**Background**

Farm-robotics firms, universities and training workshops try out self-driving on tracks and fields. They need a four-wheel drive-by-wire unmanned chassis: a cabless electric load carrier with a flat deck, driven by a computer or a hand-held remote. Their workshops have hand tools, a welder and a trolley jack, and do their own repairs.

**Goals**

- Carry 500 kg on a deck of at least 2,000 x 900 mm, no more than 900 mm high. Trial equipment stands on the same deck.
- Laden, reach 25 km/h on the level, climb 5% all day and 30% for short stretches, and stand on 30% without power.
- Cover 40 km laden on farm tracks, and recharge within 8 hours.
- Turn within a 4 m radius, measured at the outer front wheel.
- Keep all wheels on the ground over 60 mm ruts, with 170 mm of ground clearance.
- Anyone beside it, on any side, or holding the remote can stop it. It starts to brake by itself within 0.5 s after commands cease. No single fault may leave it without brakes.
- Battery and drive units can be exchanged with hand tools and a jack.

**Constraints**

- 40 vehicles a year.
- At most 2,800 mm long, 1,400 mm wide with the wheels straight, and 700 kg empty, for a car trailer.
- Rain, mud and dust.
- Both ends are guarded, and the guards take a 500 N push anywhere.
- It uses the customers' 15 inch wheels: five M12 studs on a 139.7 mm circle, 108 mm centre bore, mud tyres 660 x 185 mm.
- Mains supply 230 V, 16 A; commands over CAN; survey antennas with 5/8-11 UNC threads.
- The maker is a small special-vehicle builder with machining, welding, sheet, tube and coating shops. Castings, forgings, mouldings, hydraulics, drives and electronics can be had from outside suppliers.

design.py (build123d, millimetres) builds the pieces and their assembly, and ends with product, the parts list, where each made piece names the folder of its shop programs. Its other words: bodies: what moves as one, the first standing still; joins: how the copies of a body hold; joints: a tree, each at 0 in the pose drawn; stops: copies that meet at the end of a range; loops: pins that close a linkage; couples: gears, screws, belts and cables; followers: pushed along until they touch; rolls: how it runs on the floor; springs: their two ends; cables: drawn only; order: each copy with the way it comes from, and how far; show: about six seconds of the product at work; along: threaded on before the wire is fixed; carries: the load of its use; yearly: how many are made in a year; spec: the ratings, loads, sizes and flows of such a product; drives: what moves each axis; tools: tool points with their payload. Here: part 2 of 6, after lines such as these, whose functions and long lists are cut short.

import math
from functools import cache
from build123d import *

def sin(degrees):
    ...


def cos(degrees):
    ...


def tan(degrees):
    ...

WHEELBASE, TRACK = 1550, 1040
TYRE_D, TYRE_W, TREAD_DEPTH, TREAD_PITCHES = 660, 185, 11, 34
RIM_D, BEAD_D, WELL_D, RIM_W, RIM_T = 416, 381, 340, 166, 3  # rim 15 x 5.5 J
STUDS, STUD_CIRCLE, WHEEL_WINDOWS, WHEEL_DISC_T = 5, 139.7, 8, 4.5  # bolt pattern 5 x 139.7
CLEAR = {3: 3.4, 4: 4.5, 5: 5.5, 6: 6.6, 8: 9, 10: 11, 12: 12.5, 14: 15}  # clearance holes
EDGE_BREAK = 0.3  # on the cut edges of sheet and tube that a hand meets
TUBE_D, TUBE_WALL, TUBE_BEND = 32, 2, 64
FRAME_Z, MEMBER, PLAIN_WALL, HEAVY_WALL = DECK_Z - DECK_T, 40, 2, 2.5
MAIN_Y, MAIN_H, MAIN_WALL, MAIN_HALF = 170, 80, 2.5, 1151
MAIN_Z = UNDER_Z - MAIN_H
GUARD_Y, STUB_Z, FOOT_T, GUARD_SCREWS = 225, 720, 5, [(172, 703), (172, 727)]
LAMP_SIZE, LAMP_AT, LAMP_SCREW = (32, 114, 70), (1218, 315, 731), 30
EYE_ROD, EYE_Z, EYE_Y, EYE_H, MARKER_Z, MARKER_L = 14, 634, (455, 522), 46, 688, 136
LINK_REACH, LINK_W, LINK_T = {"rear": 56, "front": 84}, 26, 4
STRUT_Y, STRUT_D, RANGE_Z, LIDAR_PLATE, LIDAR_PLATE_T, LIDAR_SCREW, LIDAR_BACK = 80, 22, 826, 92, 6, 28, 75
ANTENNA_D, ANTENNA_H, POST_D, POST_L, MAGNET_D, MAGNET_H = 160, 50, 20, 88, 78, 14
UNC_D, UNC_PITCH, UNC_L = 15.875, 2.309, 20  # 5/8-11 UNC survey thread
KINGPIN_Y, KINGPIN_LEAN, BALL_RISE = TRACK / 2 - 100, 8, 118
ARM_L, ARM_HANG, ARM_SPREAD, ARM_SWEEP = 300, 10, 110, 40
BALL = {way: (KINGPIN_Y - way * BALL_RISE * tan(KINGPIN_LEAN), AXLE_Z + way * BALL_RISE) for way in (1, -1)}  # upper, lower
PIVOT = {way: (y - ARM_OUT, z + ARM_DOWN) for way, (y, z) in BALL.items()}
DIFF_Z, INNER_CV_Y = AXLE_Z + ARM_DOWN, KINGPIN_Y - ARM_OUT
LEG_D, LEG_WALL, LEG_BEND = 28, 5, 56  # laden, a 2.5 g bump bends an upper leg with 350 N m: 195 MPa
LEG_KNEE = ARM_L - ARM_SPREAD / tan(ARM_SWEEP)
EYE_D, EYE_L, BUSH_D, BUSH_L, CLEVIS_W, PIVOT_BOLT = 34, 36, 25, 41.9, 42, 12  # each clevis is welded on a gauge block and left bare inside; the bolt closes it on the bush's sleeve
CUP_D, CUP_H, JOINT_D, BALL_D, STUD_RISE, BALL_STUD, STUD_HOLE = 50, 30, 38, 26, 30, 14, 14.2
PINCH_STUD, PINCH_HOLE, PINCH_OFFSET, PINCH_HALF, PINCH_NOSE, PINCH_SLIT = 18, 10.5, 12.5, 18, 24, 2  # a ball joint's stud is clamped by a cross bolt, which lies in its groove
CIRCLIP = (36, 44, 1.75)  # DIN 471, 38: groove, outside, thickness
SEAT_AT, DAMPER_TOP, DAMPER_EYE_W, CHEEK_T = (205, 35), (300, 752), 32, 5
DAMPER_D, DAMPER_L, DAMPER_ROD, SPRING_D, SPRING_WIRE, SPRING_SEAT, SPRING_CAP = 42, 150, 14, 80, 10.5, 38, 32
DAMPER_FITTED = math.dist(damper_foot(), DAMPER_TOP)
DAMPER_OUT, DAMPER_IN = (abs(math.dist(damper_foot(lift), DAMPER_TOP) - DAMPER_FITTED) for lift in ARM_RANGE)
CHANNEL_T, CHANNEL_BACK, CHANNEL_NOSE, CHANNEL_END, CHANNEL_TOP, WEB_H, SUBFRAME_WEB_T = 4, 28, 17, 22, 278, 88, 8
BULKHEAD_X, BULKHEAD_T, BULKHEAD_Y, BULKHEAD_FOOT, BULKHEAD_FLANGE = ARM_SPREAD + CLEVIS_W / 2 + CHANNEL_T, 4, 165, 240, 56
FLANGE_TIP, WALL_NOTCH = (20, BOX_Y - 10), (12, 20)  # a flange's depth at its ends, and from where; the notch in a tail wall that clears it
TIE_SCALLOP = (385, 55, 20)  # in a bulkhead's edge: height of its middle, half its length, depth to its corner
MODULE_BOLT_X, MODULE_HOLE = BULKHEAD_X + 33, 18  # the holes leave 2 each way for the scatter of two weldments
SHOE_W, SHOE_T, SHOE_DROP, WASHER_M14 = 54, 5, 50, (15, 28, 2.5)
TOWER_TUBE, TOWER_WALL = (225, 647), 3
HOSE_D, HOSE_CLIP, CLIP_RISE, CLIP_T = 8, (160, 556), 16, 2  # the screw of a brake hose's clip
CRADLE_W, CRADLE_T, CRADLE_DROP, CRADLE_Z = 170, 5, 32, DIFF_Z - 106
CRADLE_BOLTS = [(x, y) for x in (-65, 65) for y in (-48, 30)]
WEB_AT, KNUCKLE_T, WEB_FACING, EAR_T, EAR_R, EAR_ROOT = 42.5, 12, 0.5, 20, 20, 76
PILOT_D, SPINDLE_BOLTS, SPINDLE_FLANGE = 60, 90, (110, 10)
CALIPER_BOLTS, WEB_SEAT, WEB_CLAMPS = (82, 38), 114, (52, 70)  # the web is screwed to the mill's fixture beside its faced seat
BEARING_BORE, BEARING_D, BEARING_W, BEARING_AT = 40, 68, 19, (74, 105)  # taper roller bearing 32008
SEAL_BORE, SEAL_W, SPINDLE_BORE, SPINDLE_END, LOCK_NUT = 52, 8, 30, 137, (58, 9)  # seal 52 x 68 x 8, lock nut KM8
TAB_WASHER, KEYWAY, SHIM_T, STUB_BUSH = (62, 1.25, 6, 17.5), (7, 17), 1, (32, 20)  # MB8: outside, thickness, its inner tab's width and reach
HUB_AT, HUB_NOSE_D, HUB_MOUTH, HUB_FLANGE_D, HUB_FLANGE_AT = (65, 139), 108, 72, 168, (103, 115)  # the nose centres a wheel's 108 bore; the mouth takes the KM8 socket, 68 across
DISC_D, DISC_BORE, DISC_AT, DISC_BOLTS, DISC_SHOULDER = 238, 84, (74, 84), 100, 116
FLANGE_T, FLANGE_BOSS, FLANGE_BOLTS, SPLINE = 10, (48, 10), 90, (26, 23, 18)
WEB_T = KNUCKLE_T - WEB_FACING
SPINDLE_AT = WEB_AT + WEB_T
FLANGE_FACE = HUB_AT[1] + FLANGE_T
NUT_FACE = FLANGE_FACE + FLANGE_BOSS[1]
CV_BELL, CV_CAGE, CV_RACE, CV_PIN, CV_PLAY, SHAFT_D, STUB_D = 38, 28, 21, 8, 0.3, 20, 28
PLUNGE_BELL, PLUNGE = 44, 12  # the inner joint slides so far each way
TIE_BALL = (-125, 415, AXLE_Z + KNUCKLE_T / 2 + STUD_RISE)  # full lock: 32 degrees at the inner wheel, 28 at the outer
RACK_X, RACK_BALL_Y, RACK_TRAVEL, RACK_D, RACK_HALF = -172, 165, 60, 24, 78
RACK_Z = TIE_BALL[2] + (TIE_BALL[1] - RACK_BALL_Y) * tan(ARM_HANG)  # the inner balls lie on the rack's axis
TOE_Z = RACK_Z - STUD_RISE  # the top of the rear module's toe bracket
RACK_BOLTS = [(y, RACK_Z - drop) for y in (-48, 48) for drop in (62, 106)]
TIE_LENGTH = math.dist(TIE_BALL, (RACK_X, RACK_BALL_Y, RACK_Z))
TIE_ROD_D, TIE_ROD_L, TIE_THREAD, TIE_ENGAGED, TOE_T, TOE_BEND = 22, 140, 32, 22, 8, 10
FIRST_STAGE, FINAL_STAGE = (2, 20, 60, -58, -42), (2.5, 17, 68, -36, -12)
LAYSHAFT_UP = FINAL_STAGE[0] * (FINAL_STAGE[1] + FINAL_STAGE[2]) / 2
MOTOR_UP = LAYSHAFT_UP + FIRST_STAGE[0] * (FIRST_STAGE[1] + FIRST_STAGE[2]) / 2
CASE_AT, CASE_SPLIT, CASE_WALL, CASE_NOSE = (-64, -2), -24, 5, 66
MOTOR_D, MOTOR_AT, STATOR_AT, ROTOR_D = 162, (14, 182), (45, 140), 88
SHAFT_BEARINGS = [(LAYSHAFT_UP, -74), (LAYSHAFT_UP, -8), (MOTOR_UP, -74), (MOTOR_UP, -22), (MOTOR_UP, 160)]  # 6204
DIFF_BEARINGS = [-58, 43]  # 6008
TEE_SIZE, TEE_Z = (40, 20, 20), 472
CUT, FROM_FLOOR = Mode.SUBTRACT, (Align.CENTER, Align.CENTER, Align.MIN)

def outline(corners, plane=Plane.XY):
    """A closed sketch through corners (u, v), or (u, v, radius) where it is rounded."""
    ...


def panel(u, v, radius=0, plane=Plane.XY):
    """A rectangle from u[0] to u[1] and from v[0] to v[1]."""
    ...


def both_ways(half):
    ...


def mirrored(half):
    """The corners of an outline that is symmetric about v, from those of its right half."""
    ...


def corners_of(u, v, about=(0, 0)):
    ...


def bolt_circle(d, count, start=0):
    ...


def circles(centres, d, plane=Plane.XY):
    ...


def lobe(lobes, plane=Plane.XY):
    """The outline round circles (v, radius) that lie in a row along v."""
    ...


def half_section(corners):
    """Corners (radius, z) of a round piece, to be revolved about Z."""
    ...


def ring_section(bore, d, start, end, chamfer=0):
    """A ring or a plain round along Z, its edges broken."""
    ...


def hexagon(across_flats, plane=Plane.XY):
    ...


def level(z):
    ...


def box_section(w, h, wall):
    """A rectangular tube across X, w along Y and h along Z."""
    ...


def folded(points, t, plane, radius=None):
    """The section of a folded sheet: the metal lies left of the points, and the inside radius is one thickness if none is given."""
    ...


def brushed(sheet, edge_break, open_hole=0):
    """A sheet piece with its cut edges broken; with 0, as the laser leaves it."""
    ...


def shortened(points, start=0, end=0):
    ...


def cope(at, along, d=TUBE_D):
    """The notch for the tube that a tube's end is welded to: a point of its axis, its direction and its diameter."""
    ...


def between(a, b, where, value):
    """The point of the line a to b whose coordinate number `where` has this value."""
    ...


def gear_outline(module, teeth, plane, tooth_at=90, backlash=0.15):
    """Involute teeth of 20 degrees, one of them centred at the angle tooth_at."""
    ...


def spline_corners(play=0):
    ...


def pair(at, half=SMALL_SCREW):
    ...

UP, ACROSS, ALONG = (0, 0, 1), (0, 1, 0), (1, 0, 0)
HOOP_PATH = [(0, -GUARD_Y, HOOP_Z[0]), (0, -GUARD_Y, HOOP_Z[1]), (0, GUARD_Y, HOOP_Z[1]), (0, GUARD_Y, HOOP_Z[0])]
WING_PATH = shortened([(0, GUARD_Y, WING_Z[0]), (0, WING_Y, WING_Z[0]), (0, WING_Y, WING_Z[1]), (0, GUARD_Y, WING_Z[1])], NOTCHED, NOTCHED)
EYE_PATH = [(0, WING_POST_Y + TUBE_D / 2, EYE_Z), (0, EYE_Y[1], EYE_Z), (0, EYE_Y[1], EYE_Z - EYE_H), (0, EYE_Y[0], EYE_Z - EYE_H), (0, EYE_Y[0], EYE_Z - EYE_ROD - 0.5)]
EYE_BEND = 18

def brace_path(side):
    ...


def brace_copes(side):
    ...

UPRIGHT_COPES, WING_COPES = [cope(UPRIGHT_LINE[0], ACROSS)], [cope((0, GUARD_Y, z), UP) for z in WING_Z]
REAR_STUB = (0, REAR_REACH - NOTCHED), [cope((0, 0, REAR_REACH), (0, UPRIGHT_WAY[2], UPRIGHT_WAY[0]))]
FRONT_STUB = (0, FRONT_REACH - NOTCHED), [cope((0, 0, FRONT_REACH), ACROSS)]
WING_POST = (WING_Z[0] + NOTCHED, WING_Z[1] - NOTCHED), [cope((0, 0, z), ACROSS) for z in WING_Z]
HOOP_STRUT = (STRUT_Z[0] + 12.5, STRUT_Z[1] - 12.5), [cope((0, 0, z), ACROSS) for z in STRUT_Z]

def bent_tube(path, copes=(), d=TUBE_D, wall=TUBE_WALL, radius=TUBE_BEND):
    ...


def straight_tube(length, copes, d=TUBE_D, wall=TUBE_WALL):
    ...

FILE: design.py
def make_right_brace():
    return bent_tube(brace_path(1), brace_copes(1))


def make_left_brace():
    return bent_tube(brace_path(-1), brace_copes(-1))


def make_rear_stub():
    return straight_tube(*REAR_STUB)


def make_front_stub():
    return straight_tube(*FRONT_STUB)


def make_guard_foot():
    with BuildPart() as foot:
        extrude(panel((MAIN_Y - 14, GUARD_Y + 24), (STUB_Z - 32, STUB_Z + 26), 6), FOOT_T)
        extrude(circles(GUARD_SCREWS, CLEAR[8]), FOOT_T, mode=CUT)
        extrude(circles([(GUARD_Y, STUB_Z)], 6), FOOT_T, mode=CUT)  # vent
    return foot.part


def guard_link(reach):
    """Ties the foot of a guard to the housing's wall; its screw is the origin."""
    with BuildPart() as link:
        extrude(panel((-LINK_W / 2, reach), both_ways(LINK_W / 2), 8), LINK_T)
        extrude(circles([(0, 0)], CLEAR[6]), LINK_T, mode=CUT)
    return link.part


def make_rear_link():
    return guard_link(LINK_REACH["rear"])


def make_front_link():
    return guard_link(LINK_REACH["front"])


LAMP_PLATE_T = 3


def make_lamp_plate():
    y, z = LAMP_AT[1:]
    with BuildPart() as plate:
        extrude(outline([(GUARD_Y + 4, STUB_Z - 22), (y + 48, STUB_Z - 18, 5), (y + 48, z + 28, 5), (GUARD_Y + 4, z + 28, 5)]), LAMP_PLATE_T)
        extrude(circles([(GUARD_Y, STUB_Z)], TUBE_D + 0.2), LAMP_PLATE_T, mode=CUT)
        extrude(circles(pair((y, z), LAMP_SCREW), CLEAR[6]), LAMP_PLATE_T, mode=CUT)
        extrude(circles([(y, z)], 12), LAMP_PLATE_T, mode=CUT)
    return plate.part


def make_hoop():
    return bent_tube(HOOP_PATH)


def make_bumper_wing():
    return bent_tube(WING_PATH, WING_COPES)


def make_wing_post():
    return straight_tube(*WING_POST)


def make_hoop_strut():
    with BuildPart() as strut:
        add(straight_tube(*HOOP_STRUT, STRUT_D))
        extrude(circles([(0, RANGE_Z)], CLEAR[6], Plane.XZ), STRUT_D, both=True, mode=CUT)
    return strut.part


def make_strap_loop():
    return bent_tube(EYE_PATH, d=EYE_ROD, wall=0, radius=EYE_BEND)


MARKER_HEAD = (22, 7)


def make_lashing_pin():
    with BuildPart() as pin:
        revolve(ring_section(0, EYE_ROD, 0, MARKER_L), Axis.Z)
        revolve(ring_section(0, MARKER_HEAD[0], MARKER_L - MARKER_HEAD[1], MARKER_L), Axis.Z)
    return pin.part


def make_lidar_plate():
    """Reaches back from the hoop, which so shields the lidar; the lidar's axis is the origin."""
    with BuildPart() as plate:
        extrude(panel((-LIDAR_PLATE / 2, LIDAR_BACK + TUBE_D / 2), both_ways(LIDAR_PLATE / 2), 10), LIDAR_PLATE_T)
        extrude(circles(pair((0, 0), LIDAR_SCREW), CLEAR[6]), LIDAR_PLATE_T, mode=CUT)
    return plate.part


POST_STUD, POST_BORES, POST_STEP = 10, (4, 8), 14
POST_SECTION = [(POST_BORES[0] / 2, -POST_STUD), (3.2, -POST_STUD), (4, 0.8 - POST_STUD), (4, -2), (3.1, -2), (3.1, 0), (POST_D / 2 - 0.5, 0), (POST_D / 2, 0.5), (POST_D / 2, POST_L - 0.5), (POST_D / 2 - 0.5, POST_L),
                (6.3, POST_L), (6.3, POST_L + 4), (UNC_D / 2, POST_L + 4), (UNC_D / 2, POST_L + UNC_L - 1.5), (UNC_D / 2 - 1.5, POST_L + UNC_L), (POST_BORES[1] / 2, POST_L + UNC_L),
                (POST_BORES[1] / 2, POST_STEP), (POST_BORES[0] / 2, POST_STEP - 0.7)]


def make_antenna_post():
    """M8 into the magnetic foot, 5/8-11 UNC into the antenna; the antenna's own lead runs down inside it, and gets its plug at the receiver."""
    with BuildPart() as post:
        revolve(half_section(POST_SECTION), Axis.Z)
    return post.part


# ---------------------------------------------------------------- subframe; the axle lies at x = 0


def make_bulkhead(edge_break=EDGE_BREAK):
    """The inner face is x = 0; the top flange is bolted up under the main rails, and runs on over the tower tubes. The edges are scalloped for the tie rods at full lock and droop."""
    t, top, flange_y, wide = BULKHEAD_T, MAIN_Z, MAIN_Y + 28, TOWER_TUBE[0] + 28
    (tip, tip_y), (waist, run, deep) = FLANGE_TIP, TIE_SCALLOP
    scallop = [(BULKHEAD_Y, waist - run, 30), (BULKHEAD_Y - deep, waist, 60), (BULKHEAD_Y, waist + run, 30)]
    half = [(BULKHEAD_Y, BULKHEAD_FOOT, 12), *scallop, (BULKHEAD_Y, 540, 30), (wide, 612, 10), (wide, top - 3 * t)]
    with BuildPart() as plate:
        extrude(outline(mirrored(half), Plane.YZ), t)
        extrude(folded([(BULKHEAD_FLANGE, top), (0, top), (0, top - 3 * t)], t, Plane.XZ), wide, both=True)
        for side in (1, -1):
            extrude(outline([(BULKHEAD_FLANGE, side * flange_y), (tip, side * tip_y, 15), (tip, side * wide), (BULKHEAD_FLANGE, side * wide)], level(top)), -t, mode=CUT)
        for window in ((both_ways(50), (490, 630)), (both_ways(78), (400, 455))):
            extrude(panel(*window, 16, Plane.YZ), t, mode=CUT)
        extrude(circles([(side * y, z) for y, z in PIVOT.values() for side in (1, -1)], CLEAR[PIVOT_BOLT], Plane.YZ), t, mode=CUT)
        extrude(circles(RACK_BOLTS, CLEAR[10], Plane.YZ), t, mode=CUT)
        extrude(circles([(0, TEE_Z), *pair((0, HOSE_CLIP[1]), HOSE_CLIP[0])], CLEAR[6], Plane.YZ), t, mode=CUT)
        extrude(circles([(side * TOWER_TUBE[0], TOWER_TUBE[1]) for side in (1, -1)], 8, Plane.YZ), t, mode=CUT)  # vents
        extrude(circles([(MODULE_BOLT_X - BULKHEAD_X, y) for y in both_ways(MAIN_Y)], MODULE_HOLE, level(top)), -t, mode=CUT)
    return brushed(plate.part, edge_break)


def make_bolt_shoe():
    """Doubles a bulkhead's flange round a module bolt, and ties it to the web by two gussets; the flange's underside is z = 0."""
    side, web, start, bend = SHOE_W / 2, BULKHEAD_T, 2 * BULKHEAD_T + 2, 2 * SHOE_T + 2
    end = BULKHEAD_FLANGE - 2
    gusset = [(start, 0), (end, 0), (end, -bend - 4, 4), (web + 12, -SHOE_DROP, 4), (web, -SHOE_DROP), (web, -bend), (start, -bend)]
    with BuildPart() as shoe:
        extrude(folded([(side, -SHOE_DROP), (side, 0), (-side, 0), (-side, -SHOE_DROP)], SHOE_T, Plane.YZ), end)
        extrude(outline(gusset, Plane.XZ), side, both=True, mode=Mode.INTERSECT)
        extrude(circles([(MODULE_BOLT_X - BULKHEAD_X, 0)], MODULE_HOLE), -SHOE_T, mode=CUT)
    return shoe.part


PIVOT_HALF = math.dist(PIVOT[1], PIVOT[-1]) / 2
CHANNEL_FOOT = -PIVOT_HALF - CHANNEL_END


def make_pivot_channel(edge_break=EDGE_BREAK):
    """Holds an upper and a lower wishbone bush in double shear, and is a post of the subframe up to the main rails."""
    side = CLEVIS_W / 2 + CHANNEL_T
    with BuildPart() as channel:
        extrude(folded([(-side, CHANNEL_NOSE), (-side, -CHANNEL_BACK), (side, -CHANNEL_BACK), (side, CHANNEL_NOSE)], CHANNEL_T, level(CHANNEL_FOOT)), CHANNEL_TOP - CHANNEL_FOOT, dir=UP)
        extrude(circles([(0, z) for z in both_ways(PIVOT_HALF)], CLEAR[PIVOT_BOLT], Plane.YZ), side, both=True, mode=CUT)
    return brushed(channel.part, edge_break)


def make_subframe_web():
    """Joins the backs of two channels into a stiff U, which carries braking and kerb loads along the vehicle."""
    with BuildPart() as web:
        extrude(panel(both_ways(BULKHEAD_X - 8), (CHANNEL_FOOT + 4, CHANNEL_FOOT + WEB_H), 5), SUBFRAME_WEB_T)
    return web.part


def make_tower_tube():
    with BuildPart() as tube:
        extrude(box_section(MEMBER, MEMBER, TOWER_WALL), BULKHEAD_X, both=True)
    return tube.part


def make_tower_cheek():
    (y, z), (eye_y, eye_z), half = TOWER_TUBE, DAMPER_TOP, MEMBER / 2 + 10
    neck = eye_z - SPRING_CAP + 12
    with BuildPart() as cheek:
        extrude(outline([(y - half, z - half, 8), (y + half, z - half, 8), (y + half, neck, 10), (eye_y + 20, neck, 19), (eye_y + 20, eye_z + 22, 19), (y - 5, eye_z + 22, 15), (y - half, z + 45, 15)]), CHEEK_T)
        extrude(panel((y - MEMBER / 2 - 0.2, y + MEMBER / 2 + 0.2), (z - MEMBER / 2 - 0.2, z + MEMBER / 2 + 0.2), 4), CHEEK_T, mode=CUT)
        extrude(circles([DAMPER_TOP], CLEAR[PIVOT_BOLT]), CHEEK_T, mode=CUT)
    return cheek.part


def make_cradle():
    """The transaxle stands on it; its top is z = 0."""
    side = CRADLE_W / 2
    with BuildPart() as cradle:
        extrude(folded([(side, -CRADLE_DROP), (side, 0), (-side, 0), (-side, -CRADLE_DROP)], CRADLE_T, Plane.YZ), BULKHEAD_X, both=True)
        extrude(circles(CRADLE_BOLTS, CLEAR[10]), -CRADLE_T, mode=CUT)
        extrude(circles([(0, -40)], 30), -CRADLE_T, mode=CUT)  # under the drain plug
    return cradle.part


RACK_STAND = -RACK_X - BULKHEAD_X - BULKHEAD_T
RACK_FEET = [(y, z - RACK_Z) for y, z in RACK_BOLTS]


def make_toe_bracket(edge_break=EDGE_BREAK):
    """Stands in the rack's place on the rear module; its top is z = 0."""
    feet, end = [(y, z - TOE_Z) for y, z in RACK_BOLTS], RACK_BALL_Y + 22
    foot = feet[1][1] - 16
    with BuildPart() as bracket:
        extrude(folded([(RACK_STAND, foot), (RACK_STAND, 0), (-22, 0)], TOE_T, Plane.XZ, TOE_BEND), end, both=True)
        for side in (1, -1):
            extrude(outline([(side * 68, foot), (side * end, -30), (side * end, foot)], Plane.YZ), RACK_STAND, mode=CUT)
        extrude(circles([(0, y) for y in both_ways(RACK_BALL_Y)], STUD_HOLE), -TOE_T, mode=CUT)
        extrude(circles(feet, CLEAR[10], Plane.YZ), RACK_STAND, mode=CUT)
    return brushed(bracket.part, edge_break)


# ---------------------------------------------------------------- wishbones and knuckles

LEG_LINE = [(ARM_SPREAD, 0, 0), (ARM_SPREAD, LEG_KNEE, 0), (0, ARM_L, 0)]
LEG_PATH = shortened(LEG_LINE, 12.5, 22)
LEG_COPES = [cope(LEG_LINE[0], ALONG, EYE_D), cope(LEG_LINE[2], UP, CUP_D)]
SEAT_HALF, SEAT_D, SEAT_WALL = between(*LEG_LINE[1:], 1, SEAT_AT[0])[0], 25, 5
SEAT_TUBE = both_ways(SEAT_HALF - 11), [cope((0, 0, side * SEAT_HALF), (0, cos(ARM_SWEEP), -side * sin(ARM_SWEEP)), LEG_D) for side in (1, -1)]


def make_wishbone_leg():
    return bent_tube(LEG_PATH, LEG_COPES, LEG_D, LEG_WALL, LEG_BEND)


def ring_corners(bore, d, half, c=1):
    r0, r1 = bore / 2, d / 2
    return [(r0 + c, -half), (r1 - c, -half), (r1, c - half), (r1, half - c), (r1 - c, half), (r0 + c, half), (r0, half - c), (r0, c - half)]


EYE_SECTION, CUP_SECTION = ring_corners(BUSH_D, EYE_D, EYE_L / 2), ring_corners(JOINT_D, CUP_D, CUP_H / 2, 0.5)


def make_wishbone_eye():
    with BuildPart() as eye:
        revolve(half_section(EYE_SECTION), Axis.Z)
    return eye.part


def make_wishbone_cup():
    with BuildPart() as cup:
        revolve(half_section(CUP_SECTION), Axis.Z)
    return cup.part


def make_seat_tube():
    """Lies between the legs of an upper wishbone, and carries the damper."""
    return straight_tube(*SEAT_TUBE, SEAT_D, SEAT_WALL)


def make_seat_cheek():
    with BuildPart() as cheek:
        extrude(lobe([(0, 21), (SEAT_AT[1], 17)]), CHEEK_T)
        extrude(circles([(0, 0)], SEAT_D + 0.3), CHEEK_T, mode=CUT)
        extrude(circles([(0, SEAT_AT[1])], CLEAR[PIVOT_BOLT]), CHEEK_T, mode=CUT)
    return cheek.part


EAR_Z = BALL_RISE - STUD_RISE
SPINDLE_HOLES = bolt_circle(SPINDLE_BOLTS, 4, 45)
WEB_HOLES = SPINDLE_HOLES + corners_of(*CALIPER_BOLTS)
WEB_Y = KINGPIN_Y + WEB_AT


def web_outline():
    (u, v), top = CALIPER_BOLTS, EAR_Z + 9
    quarter = [(u + 4, v - 20, 3), (u + 15, v - 14, 6), (u + 15, v + 16, 12), (EAR_ROOT / 2 + 8, top, 10)]
    return outline(mirrored([(c[0], -c[1], c[2]) for c in reversed(quarter)] + quarter))


def make_knuckle_web():
    """The same for all four wheels: the caliper's holes stand on both sides. Spindle, caliper and screw heads bear on bare metal; the seat is machined after welding."""
    with BuildPart() as web:
        extrude(web_outline(), KNUCKLE_T)
        extrude(panel(both_ways(WEB_SEAT), both_ways(WEB_SEAT / 2), plane=level(WEB_T)), WEB_FACING, mode=CUT)
        extrude(circles(corners_of(*WEB_CLAMPS), CLEAR[6]), KNUCKLE_T, mode=CUT)
        extrude(circles([(0, 0)], PILOT_D), WEB_T, mode=CUT)
        extrude(circles(WEB_HOLES, CLEAR[10]), WEB_T, mode=CUT)
    return web.part


UPPER_EYE, LOWER_EYE, STEERING_EYE = BALL[1][0] - WEB_Y, BALL[-1][0] - WEB_Y, (TIE_BALL[0], TIE_BALL[1] - WEB_Y)


def ear_outline(eye):
    return outline(mirrored([(PINCH_HALF, eye - PINCH_NOSE, 2), (PINCH_HALF, eye + 2, 10), (EAR_ROOT / 2, -4, 3), (EAR_ROOT / 2, 0)]))


def ear(eye):
    """A slit clamp for a ball joint's stud, at y = eye from the web."""
    with BuildPart() as plate:
        extrude(ear_outline(eye), EAR_T)
        extrude(circles([(0, eye)], PINCH_STUD), EAR_T, mode=CUT)
        extrude(circles([(eye - PINCH_OFFSET, EAR_T / 2)], PINCH_HOLE, Plane.YZ), PINCH_HALF, both=True, mode=CUT)
        extrude(panel(both_ways(PINCH_SLIT / 2), (eye - PINCH_NOSE, eye)), EAR_T, mode=CUT)
    return plate.part


def make_upper_ear():
    return ear(UPPER_EYE)


def make_lower_ear():
    return ear(LOWER_EYE)


def make_steering_arm():
    """Wraps the web's edge, so that its root bears the rack's whole force with one wheel against a kerb."""
    edge, wrap, eye, touch = -CALIPER_BOLTS[0] - 4.3, WEB_T - 1, Vector(*STEERING_EYE), []
    root = [(edge - 26, wrap), (edge, wrap), (edge, 0), (-PILOT_D / 2 - 8, 0)]
    for corner, turn in ((root[-1], -1), (root[0], 1)):
        to = Vector(*corner) - eye
        touch.append(eye + to.normalized().rotate(Axis.Z, turn * math.degrees(math.acos(EAR_R / to.length))) * EAR_R)
    with BuildPart() as plate:
        extrude(outline([*root, *[tuple(point)[:2] for point in touch]]), KNUCKLE_T)
        extrude(circles([STEERING_EYE], 2 * EAR_R), KNUCKLE_T)
        extrude(circles([STEERING_EYE], STUD_HOLE), KNUCKLE_T, mode=CUT)
    return plate.part


TIE_ROD_SECTION = [(7, 0), (TIE_ROD_D / 2 - 1, 0), (TIE_ROD_D / 2, 1), (TIE_ROD_D / 2, TIE_ROD_L - 1), (TIE_ROD_D / 2 - 1, TIE_ROD_L), (7, TIE_ROD_L)]
TIE_PITCHES, TIE_BORE, TOMMY_D = (2, 1.5), TIE_THREAD + 6, 8


def make_tie_rod():
    """M14 x 2 at one end and M14 x 1.5 at the other: a turn by the cross hole sets the toe by 0.5 mm, or 0.23 degrees."""
    with BuildPart() as rod:
        revolve(ring_section(0, TIE_ROD_D, 0, TIE_ROD_L, 1), Axis.Z)
        for face, way, pitch in zip((0, TIE_ROD_L), (1, -1), TIE_PITCHES):
            extrude(circles([(0, 0)], 14, level(face)), way * TIE_THREAD, mode=CUT)
            extrude(circles([(0, 0)], 14 - pitch, level(face)), way * TIE_BORE, mode=CUT)
        extrude(circles([(0, TIE_ROD_L / 2)], TOMMY_D, Plane.XZ), TIE_ROD_D, both=True, mode=CUT)
    return rod.part


# ---------------------------------------------------------------- wheel end: Z points outward from the kingpin

NUT_AT, CONE_SEAT = BEARING_AT[1] + BEARING_W, BEARING_BORE - 0.02  # the cones slide on
PILOT_SEAT, SPINDLE_BACK = PILOT_D - 0.06, SPINDLE_AT - 6
BUSH_SEAT = SPINDLE_BACK + 1 + STUB_BUSH[1]
SPINDLE_SECTION = [(STUB_BUSH[0] / 2 + 1, SPINDLE_BACK), (PILOT_SEAT / 2 - 1, SPINDLE_BACK), (PILOT_SEAT / 2, SPINDLE_BACK + 1), (PILOT_SEAT / 2, SPINDLE_AT),
                   (SPINDLE_FLANGE[0] / 2 - 1, SPINDLE_AT), (SPINDLE_FLANGE[0] / 2, SPINDLE_AT + 1), (SPINDLE_FLANGE[0] / 2, SPINDLE_AT + SPINDLE_FLANGE[1] - 1), (SPINDLE_FLANGE[0] / 2 - 1, SPINDLE_AT + SPINDLE_FLANGE[1]),
                   (SEAL_BORE / 2, SPINDLE_AT + SPINDLE_FLANGE[1]), (SEAL_BORE / 2, BEARING_AT[0] - 1), (SEAL_BORE / 2 - 0.6, BEARING_AT[0]), (CONE_SEAT / 2, BEARING_AT[0]),
                   (CONE_SEAT / 2, NUT_AT - 3), (BEARING_BORE / 2 - 1.2, NUT_AT - 3), (BEARING_BORE / 2 - 1.2, NUT_AT), (BEARING_BORE / 2, NUT_AT),
                   (BEARING_BORE / 2, SPINDLE_END - 1), (BEARING_BORE / 2 - 1, SPINDLE_END), (SPINDLE_BORE / 2, SPINDLE_END),
                   (SPINDLE_BORE / 2, BUSH_SEAT), (STUB_BUSH[0] / 2, BUSH_SEAT), (STUB_BUSH[0] / 2, SPINDLE_BACK + 1)]
KEYWAY_FROM = NUT_AT - 1


def make_spindle():
    """Hollow, for the half shaft and its bush; M40 x 1.5 at its end, with the keyway of an MB8 tab washer"""
    with BuildPart() as spindle:
        revolve(half_section(SPINDLE_SECTION), Axis.Z)
        extrude(circles(SPINDLE_HOLES, 10, level(SPINDLE_AT)), SPINDLE_FLANGE[1], mode=CUT)
        with BuildSketch(Plane.YZ.offset(KEYWAY[1])):
            SlotCenterPoint((0, SPINDLE_END), (0, KEYWAY_FROM), KEYWAY[0])
        extrude(amount=BEARING_BORE / 2, mode=CUT)
    return spindle.part


def make_stub_bush():
    """Carries the outer joint's stub, close behind the joint"""
    with BuildPart() as bush:
        revolve(ring_section(STUB_D + 0.08, STUB_BUSH[0] + 0.06, 0, STUB_BUSH[1], 0.5), Axis.Z)
    return bush.part


CUP_SEAT = BEARING_D - 0.08  # a press fit for the bearings' cups
HUB_SECTION = [(BEARING_D / 2 + 1, HUB_AT[0]), (DISC_BORE / 2 - 1.05, HUB_AT[0]), (DISC_BORE / 2 - 0.05, HUB_AT[0] + 1), (DISC_BORE / 2 - 0.05, DISC_AT[1]), (DISC_SHOULDER / 2, DISC_AT[1]),
               (DISC_SHOULDER / 2, HUB_FLANGE_AT[0]), (HUB_FLANGE_D / 2 - 1, HUB_FLANGE_AT[0]), (HUB_FLANGE_D / 2, HUB_FLANGE_AT[0] + 1), (HUB_FLANGE_D / 2, HUB_FLANGE_AT[1] - 1),
               (HUB_FLANGE_D / 2 - 1, HUB_FLANGE_AT[1]), (HUB_NOSE_D / 2, HUB_FLANGE_AT[1]), (HUB_NOSE_D / 2, HUB_AT[1] - 1), (HUB_NOSE_D / 2 - 1, HUB_AT[1]),
               (HUB_MOUTH / 2 + 1, HUB_AT[1]), (HUB_MOUTH / 2, HUB_AT[1] - 1), (HUB_MOUTH / 2, NUT_AT + 1), (CUP_SEAT / 2, NUT_AT), (CUP_SEAT / 2, BEARING_AT[1]), (BEARING_D / 2 - 4, BEARING_AT[1]),
               (BEARING_D / 2 - 4, BEARING_AT[0] + BEARING_W), (CUP_SEAT / 2, BEARING_AT[0] + BEARING_W), (CUP_SEAT / 2, HUB_AT[0] + 1)]
STUD_HOLES, DISC_HOLES, FLANGE_HOLES = bolt_circle(STUD_CIRCLE, STUDS), bolt_circle(DISC_BOLTS, STUDS, 180 / STUDS), bolt_circle(FLANGE_BOLTS, 6, 15)
STUD_KNURL, HUB_THREAD = 13, 18


def make_hub():
    with BuildPart() as hub:
        revolve(half_section(HUB_SECTION), Axis.Z)
        extrude(circles(STUD_HOLES, STUD_KNURL, level(HUB_FLANGE_AT[0])), HUB_FLANGE_AT[1] - HUB_FLANGE_AT[0], mode=CUT)
        for holes, face, way in ((DISC_HOLES, DISC_AT[1], 1), (FLANGE_HOLES, HUB_AT[1], -1)):
            extrude(circles(holes, 8, level(face)), way * HUB_THREAD, mode=CUT)
            extrude(circles(holes, 6.8, level(face)), way * (HUB_THREAD + 3), mode=CUT)
    return hub.part


DISC_SECTION = [(r, z + sum(DISC_AT) / 2) for r, z in ring_corners(DISC_BORE, DISC_D, (DISC_AT[1] - DISC_AT[0]) / 2, 0.5)]


def make_brake_disc():
    with BuildPart() as disc:
        revolve(half_section(DISC_SECTION), Axis.Z)
        extrude(circles(DISC_HOLES, CLEAR[8], level(DISC_AT[0])), DISC_AT[1] - DISC_AT[0], mode=CUT)
    return disc.part


FLANGE_SECTION = [(LOCK_NUT[0] / 2 + 1.5, HUB_AT[1] - 3), (HUB_MOUTH / 2 - 0.55, HUB_AT[1] - 3), (HUB_MOUTH / 2 - 0.05, HUB_AT[1] - 2.5), (HUB_MOUTH / 2 - 0.05, HUB_AT[1]), (HUB_NOSE_D / 2, HUB_AT[1]),
                  (HUB_NOSE_D / 2, FLANGE_FACE - 1), (HUB_NOSE_D / 2 - 1, FLANGE_FACE), (FLANGE_BOSS[0] / 2, FLANGE_FACE), (FLANGE_BOSS[0] / 2, NUT_FACE - 1), (FLANGE_BOSS[0] / 2 - 1, NUT_FACE),
                  (SPLINE[1] / 2 - 0.25, NUT_FACE), (SPLINE[1] / 2 - 0.25, HUB_AT[1]), (LOCK_NUT[0] / 2 + 1.5, HUB_AT[1])]


def make_drive_flange():
    """Goes onto the hub with gasket paste."""
    with BuildPart() as flange:
        revolve(half_section(FLANGE_SECTION), Axis.Z)
        extrude(outline(spline_corners(), level(HUB_AT[1])), NUT_FACE - HUB_AT[1], mode=CUT)
        extrude(circles(FLANGE_HOLES, CLEAR[8], level(HUB_AT[1])), FLANGE_T, mode=CUT)
    return flange.part


def make_hub_cap():
    bore, top = FLANGE_BOSS[0] / 2 - 0.05, NUT_FACE + 15
    with BuildPart() as cap:
        revolve(half_section([(bore, FLANGE_FACE), (bore + 3, FLANGE_FACE), (bore + 3, top, 3), (0, top), (0, top - 1.5), (bore, top - 1.5, 1)]), Axis.Z)
    return cap.part


CONE_GAP = BEARING_AT[1] - BEARING_AT[0] - BEARING_W - SHIM_T
CONE_SPACER = (BEARING_BORE + 0.4, 50)


def make_cone_spacer():
    """With a shim it stops the outer cone, so that the nut can be drawn tight"""
    with BuildPart() as spacer:
        revolve(ring_section(*CONE_SPACER, 0, CONE_GAP), Axis.Z)
    return spacer.part


def make_bearing_shim():
    """Chosen from 1 to 2 thick, in steps of 0.05, for 0.03 to 0.1 of end play: the bearings' widths and the cups' press ask for up to 0.9 more than the thinnest"""
    with BuildPart() as shim:
        revolve(ring_section(BEARING_BORE + 0.1, CONE_SPACER[1], 0, SHIM_T), Axis.Z)
    return shim.part


def make_bearing_cone():
    """With its rollers; the large end is z = 0."""
    with BuildPart() as cone:
        revolve(half_section([(BEARING_BORE / 2, 0), (27.5, 0), (30.9, 4.5), (27.5, BEARING_W - 1), (25, BEARING_W), (BEARING_BORE / 2, BEARING_W)]), Axis.Z)
    return cone.part

def make_bearing_cup():
    with BuildPart() as cup:
        revolve(half_section([(31, 4.5), (BEARING_D / 2, 4.5), (BEARING_D / 2, BEARING_W), (27.35, BEARING_W)]), Axis.Z)
    return cup.part


def lip_seal(bore, d, width):
    """The lip is drawn free, smaller than its shaft."""
    with BuildPart() as seal:
        revolve(half_section([(bore / 2 + 1, 0), (d / 2, 0), (d / 2, width), (d / 2 - 1.5, width), (d / 2 - 1.5, 2), (bore / 2 + 3, 2), (bore / 2 + 2, width - 1), (bore / 2, width - 1), (bore / 2 - 0.9, width - 2), (bore / 2, width - 3)]), Axis.Z)
    return seal.part


def make_hub_seal():
    return lip_seal(SEAL_BORE, BEARING_D, SEAL_W)


def make_spindle_nut():
    with BuildPart() as nut:
        revolve(ring_section(BEARING_BORE, LOCK_NUT[0], 0, LOCK_NUT[1], 0.5), Axis.Z)
        with PolarLocations(LOCK_NUT[0] / 2, 4):
            Box(5, 6, LOCK_NUT[1], align=FROM_FLOOR, mode=CUT)
    return nut.part


def make_tab_washer():
    """One of its outer tabs is bent into a slot of the nut; drawn flat"""
    d, t, tab, reach = TAB_WASHER
    with BuildPart() as washer:
        revolve(ring_section(BEARING_BORE + 0.2, 50, 0, t), Axis.Z)
        with PolarLocations((d + 50) / 4 - 1, 13):
            Box((d - 50) / 2 + 1, tab - 1, t, align=FROM_FLOOR)
        extrude(panel((reach, BEARING_BORE / 2 + 1), both_ways(tab / 2)), t)
    return washer.part


STUB_SHOULDER = 44


def make_stub_seal():
    """A V-ring on the outer joint, whose lip closes the spindle's bore; bore and lip are drawn free."""
    r, face = STUB_SHOULDER / 2 - 0.5, SPINDLE_BACK
    with BuildPart() as ring:
        revolve(half_section([(r, face - 8), (r + 5, face - 8), (r + 5, face - 4.5), (r + 1.5, face - 4), (r + 5.5, face - 0.6), (r + 4.5, face + 0.8), (r, face - 3)]), Axis.Z)
    return ring.part


STUD_END = HUB_FLANGE_AT[1] + 23


def make_wheel_stud():
    """Its knurl is 0.4 over the hole, and drawn 0.1 over"""
    back, face, knurl = *HUB_FLANGE_AT, STUD_KNURL / 2 + 0.05
    with BuildPart() as stud:
        revolve(half_section([(0, back - 4), (10, back - 4), (10, back), (knurl, back), (knurl, face - 1), (6, face), (6, STUD_END - 1), (5, STUD_END), (0, STUD_END)]), Axis.Z)
    return stud.part


WHEEL_NUT_H, NUT_CONE, NUT_FLATS = 14, 3.5, 19


def cone_seat(depth):
    """The 60 degree seat of a wheel nut, under the wheel's face."""
    return [(0, -depth), (NUT_FLATS / 2 - depth * tan(30), -depth), (NUT_FLATS / 2, 0)]


def make_wheel_nut():
    with BuildPart() as nut:
        revolve(half_section([*cone_seat(NUT_CONE), (11.2, 3), (11.2, WHEEL_NUT_H - 1.2), (9.5, WHEEL_NUT_H), (0, WHEEL_NUT_H)]), Axis.Z)
        extrude(hexagon(NUT_FLATS), WHEEL_NUT_H, both=True, mode=Mode.INTERSECT)
        extrude(circles([(0, 0)], 12), WHEEL_NUT_H, both=True, mode=CUT)
    return nut.part


WHEEL_MID = TRACK / 2 - KINGPIN_Y
RIM_OUT, RIM_IN = WHEEL_MID + RIM_W / 2, WHEEL_MID - RIM_W / 2
RIM_LINE = [(RIM_D / 2, RIM_OUT), (RIM_D / 2 - 6, RIM_OUT - 11), (BEAD_D / 2, RIM_OUT - 13), (BEAD_D / 2 - 1, RIM_OUT - 30), (WELL_D / 2, RIM_OUT - 40), (WELL_D / 2, RIM_IN + 58),
            (BEAD_D / 2 - 1, RIM_IN + 36), (BEAD_D / 2, RIM_IN + 13), (RIM_D / 2 - 6, RIM_IN + 11), (RIM_D / 2, RIM_IN)]
VALVE_AT = (WELL_D / 2 + 7, RIM_OUT - 34)


def make_wheel():
    """White steel wheel: rolled rim, and a dished disc with eight three-cornered windows."""
    face, edge = HUB_FLANGE_AT[1], WELL_D / 2 - RIM_T
    dish = [(HUB_NOSE_D / 2 + 0.1, face), (90, face), (104, face + 13), (158, face + 21), (edge + 1, face + 12)]
    with BuildPart() as seat:
        revolve(half_section([*cone_seat(WHEEL_DISC_T), (0, 0)]), Axis.Z)
    with BuildPart() as wheel:
        revolve(folded(RIM_LINE[::-1], RIM_T, Plane.XZ, 3), Axis.Z)
        revolve(folded(dish, WHEEL_DISC_T, Plane.XZ, 5), Axis.Z)
        for k in range(WHEEL_WINDOWS):
            extrude(outline([(108, 0, 4), (146, -25, 4), (146, 25, 4)], level(face).rotated((0, 0, 360 * k / WHEEL_WINDOWS + 10))), 30, mode=CUT)
        with Locations(*[(u, v, face + WHEEL_DISC_T) for u, v in STUD_HOLES]):
            add(seat.part, mode=CUT)
        extrude(circles([(VALVE_AT[0] * cos(VALVE_TURN), VALVE_AT[0] * sin(VALVE_TURN))], 11, level(VALVE_AT[1])), 9, both=True, mode=CUT)
    return wheel.part


VALVE_TURN = 360 / WHEEL_WINDOWS / 2 + 10


def make_valve():
    with BuildPart() as valve:
        revolve(half_section([(0, -8), (5.5, -8), (5.5, 10), (4, 16), (4, 20), (4.8, 20), (4.8, 29), (0, 29)]), Axis.Z)
    return valve.part


def tread_block(corners, skin, sipe=None):
    """One block of the tread, from its outline (round the tyre, across it)."""
    plane = Plane.YZ.offset(TYRE_D / 2 - 50)
    with BuildPart() as block:
        extrude(outline(corners, plane), 55)
        add(skin, mode=Mode.INTERSECT)
        if sipe:
            extrude(outline(sipe, Plane.YZ.offset(TYRE_D / 2 - 9)), 10, mode=CUT)
    return block.part


def make_tyre():
    """Mud tyre: deep shoulder lugs, and two rows of slanted bars between them."""
    r, w, d, pitch, bead = TYRE_D / 2, TYRE_W / 2, TREAD_DEPTH, 360 / TREAD_PITCHES, RIM_W / 2 - 14.5
    side = [(BEAD_D / 2, bead - 16), (BEAD_D / 2 + 0.5, bead), (RIM_D / 2 - 4, bead + 2), (RIM_D / 2 + 2, bead + 13), (r - 75, w, 120), (r - d - 14, w - 7), (r - d - 5, w - 16), (r - d, w - 38)]
    room = [(BEAD_D / 2 + 14, bead - 14), (r - 75, w - 11), (r - d - 20, w - 18), (r - d - 11, w - 40)]
    crown = [(r - d - 5, w - 42), (r - 33, w - 11), (r - 36, w - 3), (r - 14, w - 3), (r - 7, w - 9), (r, w - 34)]
    flipped = lambda half: [(c[0], -c[1], *c[2:]) for c in reversed(half)]
    with BuildPart() as skin:
        revolve(half_section(crown + flipped(crown)), Axis.Z)
    shoulder = tread_block([(-20, w), (-21, 48), (-10, 35), (8, 37), (21, 52), (21, w)], skin.part, [(-4, 46), (3, 46), (4, 70), (-2, 70)])
    bar = tread_block([(-27, 5), (-11, 1.5), (26, 20), (22, 31), (4, 29)], skin.part)
    with BuildPart() as tyre:
        revolve(half_section(side + flipped(side) + flipped(room)[::-1] + room[::-1]), Axis.Z)
        add([Rot(0, 0, pitch * (k + shift)) * Rot(flip, 0, 0) * block for k in range(TREAD_PITCHES) for block, flip, shift in ((shoulder, 0, 0), (shoulder, 180, 0.5), (bar, 0, 0.3), (bar, 180, 0.2))])
    return tyre.part


CALIPER_R, CALIPER_PISTON, CALIPER_AT = (88, 140), (112, 46), (38, 113)


def make_caliper():
    """Fixed, with a piston on each side of the disc; its pads stand 0.3 off"""
    (inner, outer), (u, v) = CALIPER_R, CALIPER_BOLTS
    with BuildPart() as caliper:
        extrude(outline([(inner, -46, 6), (outer - 14, -56, 8), (outer, -22, 30), (outer, 22, 30), (outer - 14, 56, 8), (inner, 46, 6)], level(SPINDLE_AT)), HUB_FLANGE_AT[0] - 4 - SPINDLE_AT)
        extrude(circles([(u, -v), (u, v)], 26, level(SPINDLE_AT)), 14)
        extrude(circles([(CALIPER_PISTON[0], 0)], CALIPER_PISTON[1], level(CALIPER_AT[0])), CALIPER_AT[1] - CALIPER_AT[0])
        revolve(ring_section(0, DISC_D + 4, DISC_AT[0] - 0.3, DISC_AT[1] + 0.3), Axis.Z, mode=CUT)
        extrude(circles([(u, -v), (u, v)], 10, level(SPINDLE_AT)), 15, mode=CUT)
    return caliper.part


# ---------------------------------------------------------------- bushes, ball joints and dampers: bought


BUSH_CORE, BUSH_SHELL = 17, 1


def bush_rubber(d, length):
    with BuildPart() as rubber:
        revolve(ring_section(BUSH_CORE, d, *both_ways(length / 2), 0.5), Axis.Z)
    return rubber.part


def bush_sleeve(length):
    """Bonded to the rubber, which twists; drawn with a gap between them"""
    with BuildPart() as sleeve:
        revolve(ring_section(PIVOT_BOLT + 0.2, BUSH_CORE - 0.1, *both_ways(length / 2), 0.5), Axis.Z)
    return sleeve.part


def make_bush_shell():
    with BuildPart() as shell:
        revolve(ring_section(BUSH_D - 2 * BUSH_SHELL, BUSH_D + 0.08, *both_ways(EYE_L / 2), 0.3), Axis.Z)
    return shell.part


def make_bush_rubber():
    return bush_rubber(BUSH_D - 2 * BUSH_SHELL, EYE_L)


def make_bush_sleeve():
    return bush_sleeve(BUSH_L)


def ball_seat():
    """The room of a ball and of the neck that swings under it."""
    with BuildPart() as room:
        Sphere(BALL_D / 2 + 0.1)
        revolve(half_section([(0, -5), (10.6, -5), (19, -21), (0, -21)]), Axis.Z)
    return room.part


def make_ball_joint():
    r, h, groove = JOINT_D / 2 + 0.03, CUP_H / 2, CIRCLIP[0] / 2
    rim = h + CIRCLIP[2] + 0.1
    with BuildPart() as housing:
        revolve(half_section([(0, -h - 3), (r + 4, -h - 3), (r + 4, -h), (r, -h), (r, h), (groove, h), (groove, rim), (r - 0.2, rim), (r - 0.2, rim + 1.5), (groove, rim + 3), (0, rim + 3)]), Axis.Z)
        add(ball_seat(), mode=CUT)
    return housing.part


def make_circlip():
    with BuildPart() as clip:
        revolve(ring_section(*CIRCLIP[:2], 0, CIRCLIP[2]), Axis.Z)
        extrude(panel((0, CIRCLIP[1]), both_ways(2)), CIRCLIP[2], mode=CUT)
    return clip.part


STUD_TIP = STUD_RISE + KNUCKLE_T + 19


def stud_neck(collar):
    return [(0, 0), (BALL_STUD / 2, 0), (BALL_STUD / 2, 5 - STUD_RISE), (collar / 2, 2 - STUD_RISE), (collar / 2, -STUD_RISE)]


def make_ball_stud():
    """The pinch bolt lies in its groove, so that it can't come out even if the clamp is slack."""
    r, groove, tip = PINCH_STUD / 2 - 0.02, -STUD_RISE - EAR_T / 2, -STUD_RISE - EAR_T
    with BuildPart() as stud:
        Sphere(BALL_D / 2)
        revolve(half_section([*stud_neck(PINCH_STUD + 6), (r, -STUD_RISE), (r, tip + 1), (r - 1, tip), (0, tip)]), Axis.Z)
        revolve(circles([(PINCH_OFFSET, groove)], PINCH_HOLE, Plane.XZ), Axis.Z, mode=CUT)
    return stud.part


def make_rod_end_stud():
    with BuildPart() as stud:
        Sphere(BALL_D / 2)
        revolve(half_section([*stud_neck(BALL_STUD + 8), (BALL_STUD / 2, -STUD_RISE), (BALL_STUD / 2, 1 - STUD_TIP), (BALL_STUD / 2 - 1, -STUD_TIP), (0, -STUD_TIP)]), Axis.Z)
        extrude(hexagon(6, level(-STUD_TIP)), 6, mode=CUT)  # a key holds the stud while its nut is drawn
    return stud.part


def make_fine_rod_end_stud():
    return make_rod_end_stud()


TIE_GAP = (TIE_LENGTH - TIE_ROD_L) / 2  # from a ball's centre to the tie rod's end
TIE_REACH, TIE_NECK, ROD_END_CRANK = TIE_GAP + TIE_ENGAGED, 34, 12


def rod_end(crank):
    """The shank lies along X. The housing leans by the tie rod's hang at mid travel: of its 28 degrees of swing, lock and droop together use 20."""
    leaning = Plane.XZ.rotated((0, crank, 0))
    with BuildPart() as end:
        revolve(outline([(0, -13), (18, -13), (18, 12), (13, 17), (0, 17)], leaning), Axis((0, 0, 0), leaning.y_dir))
        extrude(circles([(0, 0)], 20, Plane.YZ), TIE_NECK - 2)
        extrude(circles([(0, 0)], 14, Plane.YZ), TIE_REACH)
        add(ball_seat(), rotation=(0, crank, 0), mode=CUT)
    return end.part


def make_rod_end():
    return rod_end(-ROD_END_CRANK)


def make_fine_rod_end():
    return rod_end(ROD_END_CRANK)


DAMPER_EYE, DAMPER_BUSH, PISTON_H, GUIDE_H = (36, 26), 29, 14, 10  # an eye's outside and width, and its bore
DAMPER_BORE = DAMPER_D - 6


def make_damper_bush():
    return bush_rubber(DAMPER_BUSH, DAMPER_EYE[1])


def make_damper_sleeve():
    return bush_sleeve(DAMPER_EYE_W - 0.1)


def make_damper_body():
    """Z runs from the lower eye toward the upper one."""
    r, seat = DAMPER_D / 2, SPRING_D / 2 + 2
    with BuildPart() as body:
        revolve(half_section([(0, 12), (11, 12), (11, 24), (r, 24), (r, SPRING_SEAT - 8), (seat, SPRING_SEAT - 5), (seat, SPRING_SEAT), (r + 5, SPRING_SEAT), (r + 5, SPRING_SEAT + 8), (r, SPRING_SEAT + 8), (r, DAMPER_L),
                              (DAMPER_ROD / 2 + 0.05, DAMPER_L), (DAMPER_ROD / 2 + 0.05, DAMPER_L - GUIDE_H), (DAMPER_BORE / 2, DAMPER_L - GUIDE_H), (DAMPER_BORE / 2, 30), (0, 30)]), Axis.Z)
        extrude(circles([(0, 0)], DAMPER_EYE[0], Plane.YZ), DAMPER_EYE[1] / 2, both=True)
        extrude(circles([(0, 0)], DAMPER_BUSH, Plane.YZ), DAMPER_EYE[1], both=True, mode=CUT)
    return body.part


CAP_AT = DAMPER_FITTED - SPRING_CAP


def make_damper_rod():
    piston, rod, cap, top = DAMPER_L - GUIDE_H - DAMPER_OUT, DAMPER_ROD / 2, SPRING_D / 2 + 2, DAMPER_FITTED
    with BuildPart() as part:
        revolve(half_section([(0, piston - PISTON_H), (DAMPER_BORE / 2 - 0.05, piston - PISTON_H), (DAMPER_BORE / 2 - 0.05, piston), (rod, piston), (rod, CAP_AT), (cap, CAP_AT), (cap, CAP_AT + 6), (11, CAP_AT + 8), (11, top - 12), (0, top - 12)]), Axis.Z)
        extrude(circles([(0, top)], DAMPER_EYE[0], Plane.YZ), DAMPER_EYE[1] / 2, both=True)
        extrude(circles([(0, top)], DAMPER_BUSH, Plane.YZ), DAMPER_EYE[1], both=True, mode=CUT)
    return part.part


def make_bump_rubber():
    """Begins to bear 12 before the end of the stroke, 9 past the laden stance; drawn as it is when pressed flat"""
    tip = DAMPER_L + DAMPER_IN
    with BuildPart() as rubber:
        revolve(half_section([(DAMPER_ROD / 2, tip), (15, tip), (20, tip + 10), (17, tip + 14), (25, CAP_AT - 8), (25, CAP_AT), (DAMPER_ROD / 2, CAP_AT)]), Axis.Z)
    return rubber.part


SPRING_FITTED = CAP_AT - SPRING_SEAT


def coil(d, wire, length, turns, close_turns=(0, 0), close_pitch=0):
    """A compression spring with ground ends; its first and last turns may lie closer than the rest."""
    open_turns = turns - sum(close_turns)
    extra = (length - turns * close_pitch) / open_turns
    rise = lambda n: n * close_pitch + min(max(n - close_turns[0], 0), open_turns) * extra
    with BuildPart() as spring:
        with BuildLine() as path:
            Spline([((d - wire) / 2 * cos(30 * k), (d - wire) / 2 * sin(30 * k), rise(k / 12)) for k in range(round(12 * turns) + 1)])
        sweep(circles([(0, 0)], wire, Plane(path.line @ 0, z_dir=path.line % 0)), path.line, is_frenet=True)
        split(bisect_by=level(0), keep=Keep.TOP)
        split(bisect_by=level(length), keep=Keep.BOTTOM)
    return spring.part


def make_coil_spring():
    """In droop all its turns work, at 31 N/mm. Empty, it gives 1.6 kN and its close turns are about to shut; the open ones then give 134 N/mm.
    The payload sinks a wheel by 21, and leaves it 29. At the end of the stroke the spring alone bears 1.8 g of the laden vehicle, with 930 MPa."""
    return coil(SPRING_D, SPRING_WIRE, SPRING_FITTED, 13.25, (9.75, 0.75), SPRING_WIRE + 0.2)




STUB_END = NUT_FACE + 12


def make_outer_joint():
    """A fixed joint. Its centre is the origin, and its mouth looks down Z."""
    with BuildPart() as joint:
        Sphere(CV_BELL)
        revolve(ring_section(0, STUB_SHOULDER, 0, SPINDLE_AT - 8), Axis.Z)
        Sphere(CV_CAGE + CV_PLAY, mode=CUT)
        revolve(ring_section(0, 2 * CV_BELL + 2, -CV_BELL - 1, -12), Axis.Z, mode=CUT)
        extrude(circles([(0, 0)], CV_PIN + 0.1, Plane.YZ), CV_BELL - 3, both=True, mode=CUT)
        revolve(ring_section(0, STUB_D, CV_BELL, HUB_AT[1]), Axis.Z)
        extrude(outline(spline_corners(0.3), level(HUB_AT[1])), NUT_FACE - HUB_AT[1] - 3)
        revolve(ring_section(0, 20, HUB_AT[1], STUB_END, 1), Axis.Z)
    return joint.part


AXLE_SEAL, SIDE_GEAR_AT = (35, 56, 7), (14.5, 38)
SNAP_WIRE, SNAP_D, SNAP_AT = 2, SPLINE[1] + 1, SIDE_GEAR_AT[0] + 6


def make_inner_joint():
    """A plunging joint: its cage slides in straight tracks, and takes up the scatter of the welded subframe and the give of the bushes."""
    room, mouth, ring = CV_CAGE + CV_PLAY, -PLUNGE - CV_PIN, INNER_CV_Y - SNAP_AT
    with BuildPart() as joint:
        Sphere(PLUNGE_BELL)
        revolve(ring_section(0, AXLE_SEAL[0], 0, INNER_CV_Y - DIFF_BEARINGS[1] - 16.5), Axis.Z)
        revolve(ring_section(0, 2 * PLUNGE_BELL + 2, -PLUNGE_BELL - 1, mouth), Axis.Z, mode=CUT)
        revolve(half_section([(0, mouth), (room, mouth), (room, PLUNGE + room, room), (0, PLUNGE + room)]), Axis.Z, mode=CUT)
        with BuildSketch(Plane.YZ):
            SlotCenterToCenter(2 * PLUNGE, CV_PIN + 0.1, rotation=90)
        extrude(amount=CV_BELL - 3, both=True, mode=CUT)
        revolve(ring_section(0, SPLINE[0], PLUNGE_BELL, INNER_CV_Y - SIDE_GEAR_AT[1]), Axis.Z)
        extrude(outline(spline_corners(0.3), level(INNER_CV_Y - SIDE_GEAR_AT[1])), SIDE_GEAR_AT[1] - SIDE_GEAR_AT[0] - 2)
        revolve(ring_section(SPLINE[1] - 2 * SNAP_WIRE - 0.4, SPLINE[0] + 1, ring - SNAP_WIRE / 2 - 0.1, ring + SNAP_WIRE / 2 + 0.1), Axis.Z, mode=CUT)
    return joint.part


def make_snap_ring():
    """Springs out into a groove in the side gear's spline, and keeps the inner joint in."""
    with BuildPart() as ring:
        revolve(circles([((SNAP_D - SNAP_WIRE) / 2, 0)], SNAP_WIRE, Plane.XZ), Axis.Z, 320)
    return ring.part


def make_joint_cage():
    with BuildPart() as cage:
        Sphere(CV_CAGE)
        revolve(ring_section(0, 2 * CV_BELL, -6.5, 6.5), Axis.Z, mode=Mode.INTERSECT)
        extrude(circles([(0, 0)], CV_PIN, Plane.YZ), CV_BELL - 3.2, both=True)
        Sphere(CV_RACE + CV_PLAY, mode=CUT)
        extrude(circles([(0, 0)], CV_PIN + 0.1, Plane.XZ), CV_BELL, both=True, mode=CUT)
    return cage.part


def make_half_shaft():
    with BuildPart() as shaft:
        revolve(ring_section(0, SHAFT_D, 0, ARM_L), Axis.Z)
        with Locations((0, 0, 0), (0, 0, ARM_L)):
            Sphere(CV_RACE)
        extrude(circles([(0, 0), (0, ARM_L)], CV_PIN, Plane.XZ), CV_CAGE - 1, both=True)
    return shaft.part


def joint_boot(bell):
    cuff = [((bell + 0.8) * sin(a), (bell + 0.8) * cos(a)) for a in (96, 84, 72, 60)]
    folds = [(r * bell / CV_BELL, z * bell / CV_BELL) for r, z in ((38, 27), (28, 33), (33, 41), (22, 47), (27, 55), (16, 61), (20, 69))]
    inside = cuff + folds + [(SHAFT_D / 2, 2 * bell), (SHAFT_D / 2, 2 * bell + 12)]
    with BuildPart() as boot:
        revolve(half_section(inside + [(r + 3.2, z) for r, z in reversed(inside)]), Axis.Z)
    return boot.part


def make_outer_boot():
    return joint_boot(CV_BELL)


def make_inner_boot():
    return joint_boot(PLUNGE_BELL)


# ---------------------------------------------------------------- transaxle: bought; Z lies along the shafts, Y points up from the differential

CASE_LOBES = [(0, 97), (LAYSHAFT_UP, 71), (MOTOR_UP, 45)]
CASE_FEET = [(-x, y) for x, y in CRADLE_BOLTS]
FOOT_V, FOOT_THREAD = CRADLE_Z - DIFF_Z, 19
SMALL_BEARING, LARGE_BEARING = (20, 47, 14), (40, 68, 15)


@cache
def gear_case():
    shafts = lambda *ups: [(0, v) for v in ups]
    lugs = [(side * u, v) for u, v in ((100, -8), (82, 66), (73, 122), (44, 206)) for side in (1, -1)]
    with BuildPart() as case:
        extrude(lobe(CASE_LOBES, level(CASE_AT[0])), CASE_AT[1] - CASE_AT[0])
        extrude(circles(lugs, 18, level(CASE_SPLIT)), 12, both=True)
        extrude(panel(both_ways(78), (FOOT_V, FOOT_V + 22), 4, level(-62)), 106)
        extrude(panel(both_ways(6), (FOOT_V, 0), 0, level(CASE_AT[1])), 40)
        revolve(half_section([(0, CASE_AT[1]), (53, CASE_AT[1]), (53, 38, 6), (41, 42), (41, CASE_NOSE), (0, CASE_NOSE)]), Axis.Z)
        extrude(circles(shafts(LAYSHAFT_UP, MOTOR_UP), 62, level(-79)), 90)
        extrude(circles(shafts(MOTOR_UP), MOTOR_D, level(MOTOR_AT[0])), -8)
        extrude(circles([(0, -40)], 14, Plane.XZ.offset(-MOTOR_UP - 40)), -22)  # breather
        extrude(circles([(-30, -40)], 20, Plane.YZ.offset(88)), 12)  # level plug
        extrude(lobe([(v, r - CASE_WALL) for v, r in CASE_LOBES], level(CASE_AT[0] + CASE_WALL)), CASE_AT[1] - CASE_AT[0] - 2 * CASE_WALL, mode=CUT)
        revolve(ring_section(0, 82, -CASE_NOSE, DIFF_BEARINGS[0] + LARGE_BEARING[2]), Axis.Z)
        extrude(circles(shafts(MOTOR_UP), 62, level(SHAFT_BEARINGS[3][1])), 16)
        revolve(ring_section(0, 96, CASE_AT[1] - CASE_WALL, 35), Axis.Z, mode=CUT)
        revolve(ring_section(0, AXLE_SEAL[1], -CASE_NOSE, CASE_NOSE), Axis.Z, mode=CUT)
        revolve(ring_section(0, LARGE_BEARING[1], DIFF_BEARINGS[0], -DIFF_BEARINGS[0]), Axis.Z, mode=CUT)
        extrude(circles(shafts(LAYSHAFT_UP), SMALL_BEARING[1], level(-74)), 80, mode=CUT)
        extrude(circles(shafts(MOTOR_UP), SMALL_BEARING[1], level(-74)), 66, mode=CUT)
        extrude(circles(shafts(MOTOR_UP), 35, level(-79)), 93, mode=CUT)
        extrude(circles(CASE_FEET, 10, Plane.XZ.offset(-FOOT_V)), -FOOT_THREAD, mode=CUT)
        extrude(circles([(0, -40)], 18, Plane.XZ.offset(-FOOT_V)), 6)  # drain plug
    return case.part


def case_half(keep):
    with BuildPart() as half:
        add(gear_case())
        split(bisect_by=level(CASE_SPLIT), keep=keep)
    return half.part


def make_gear_case():
    return case_half(Keep.TOP)


def make_gear_case_cover():
    return case_half(Keep.BOTTOM)


def gear(stage, which, tooth_at):
    """The pinion (1) or the wheel (2) of a stage."""
    with BuildPart() as wheel:
        extrude(gear_outline(stage[0], stage[which], level(stage[3]), tooth_at), stage[4] - stage[3])
    return wheel.part


def make_input_shaft():
    with BuildPart() as shaft:
        revolve(ring_section(0, SMALL_BEARING[0], -108, MOTOR_AT[0]), Axis.Z)
        add(gear(FIRST_STAGE, 1, -90))
    return shaft.part


def make_layshaft():
    with BuildPart() as shaft:
        revolve(ring_section(0, SMALL_BEARING[0], -73, 5), Axis.Z)
        revolve(ring_section(0, 27, -60, -8), Axis.Z)
        add(gear(FIRST_STAGE, 2, 90 + 180 / FIRST_STAGE[2]))
        add(gear(FINAL_STAGE, 1, -90))
    return shaft.part


CARRIER_R, SPIDER_PIN, SPIDER_RATIO = 44.5, 14, 1.2
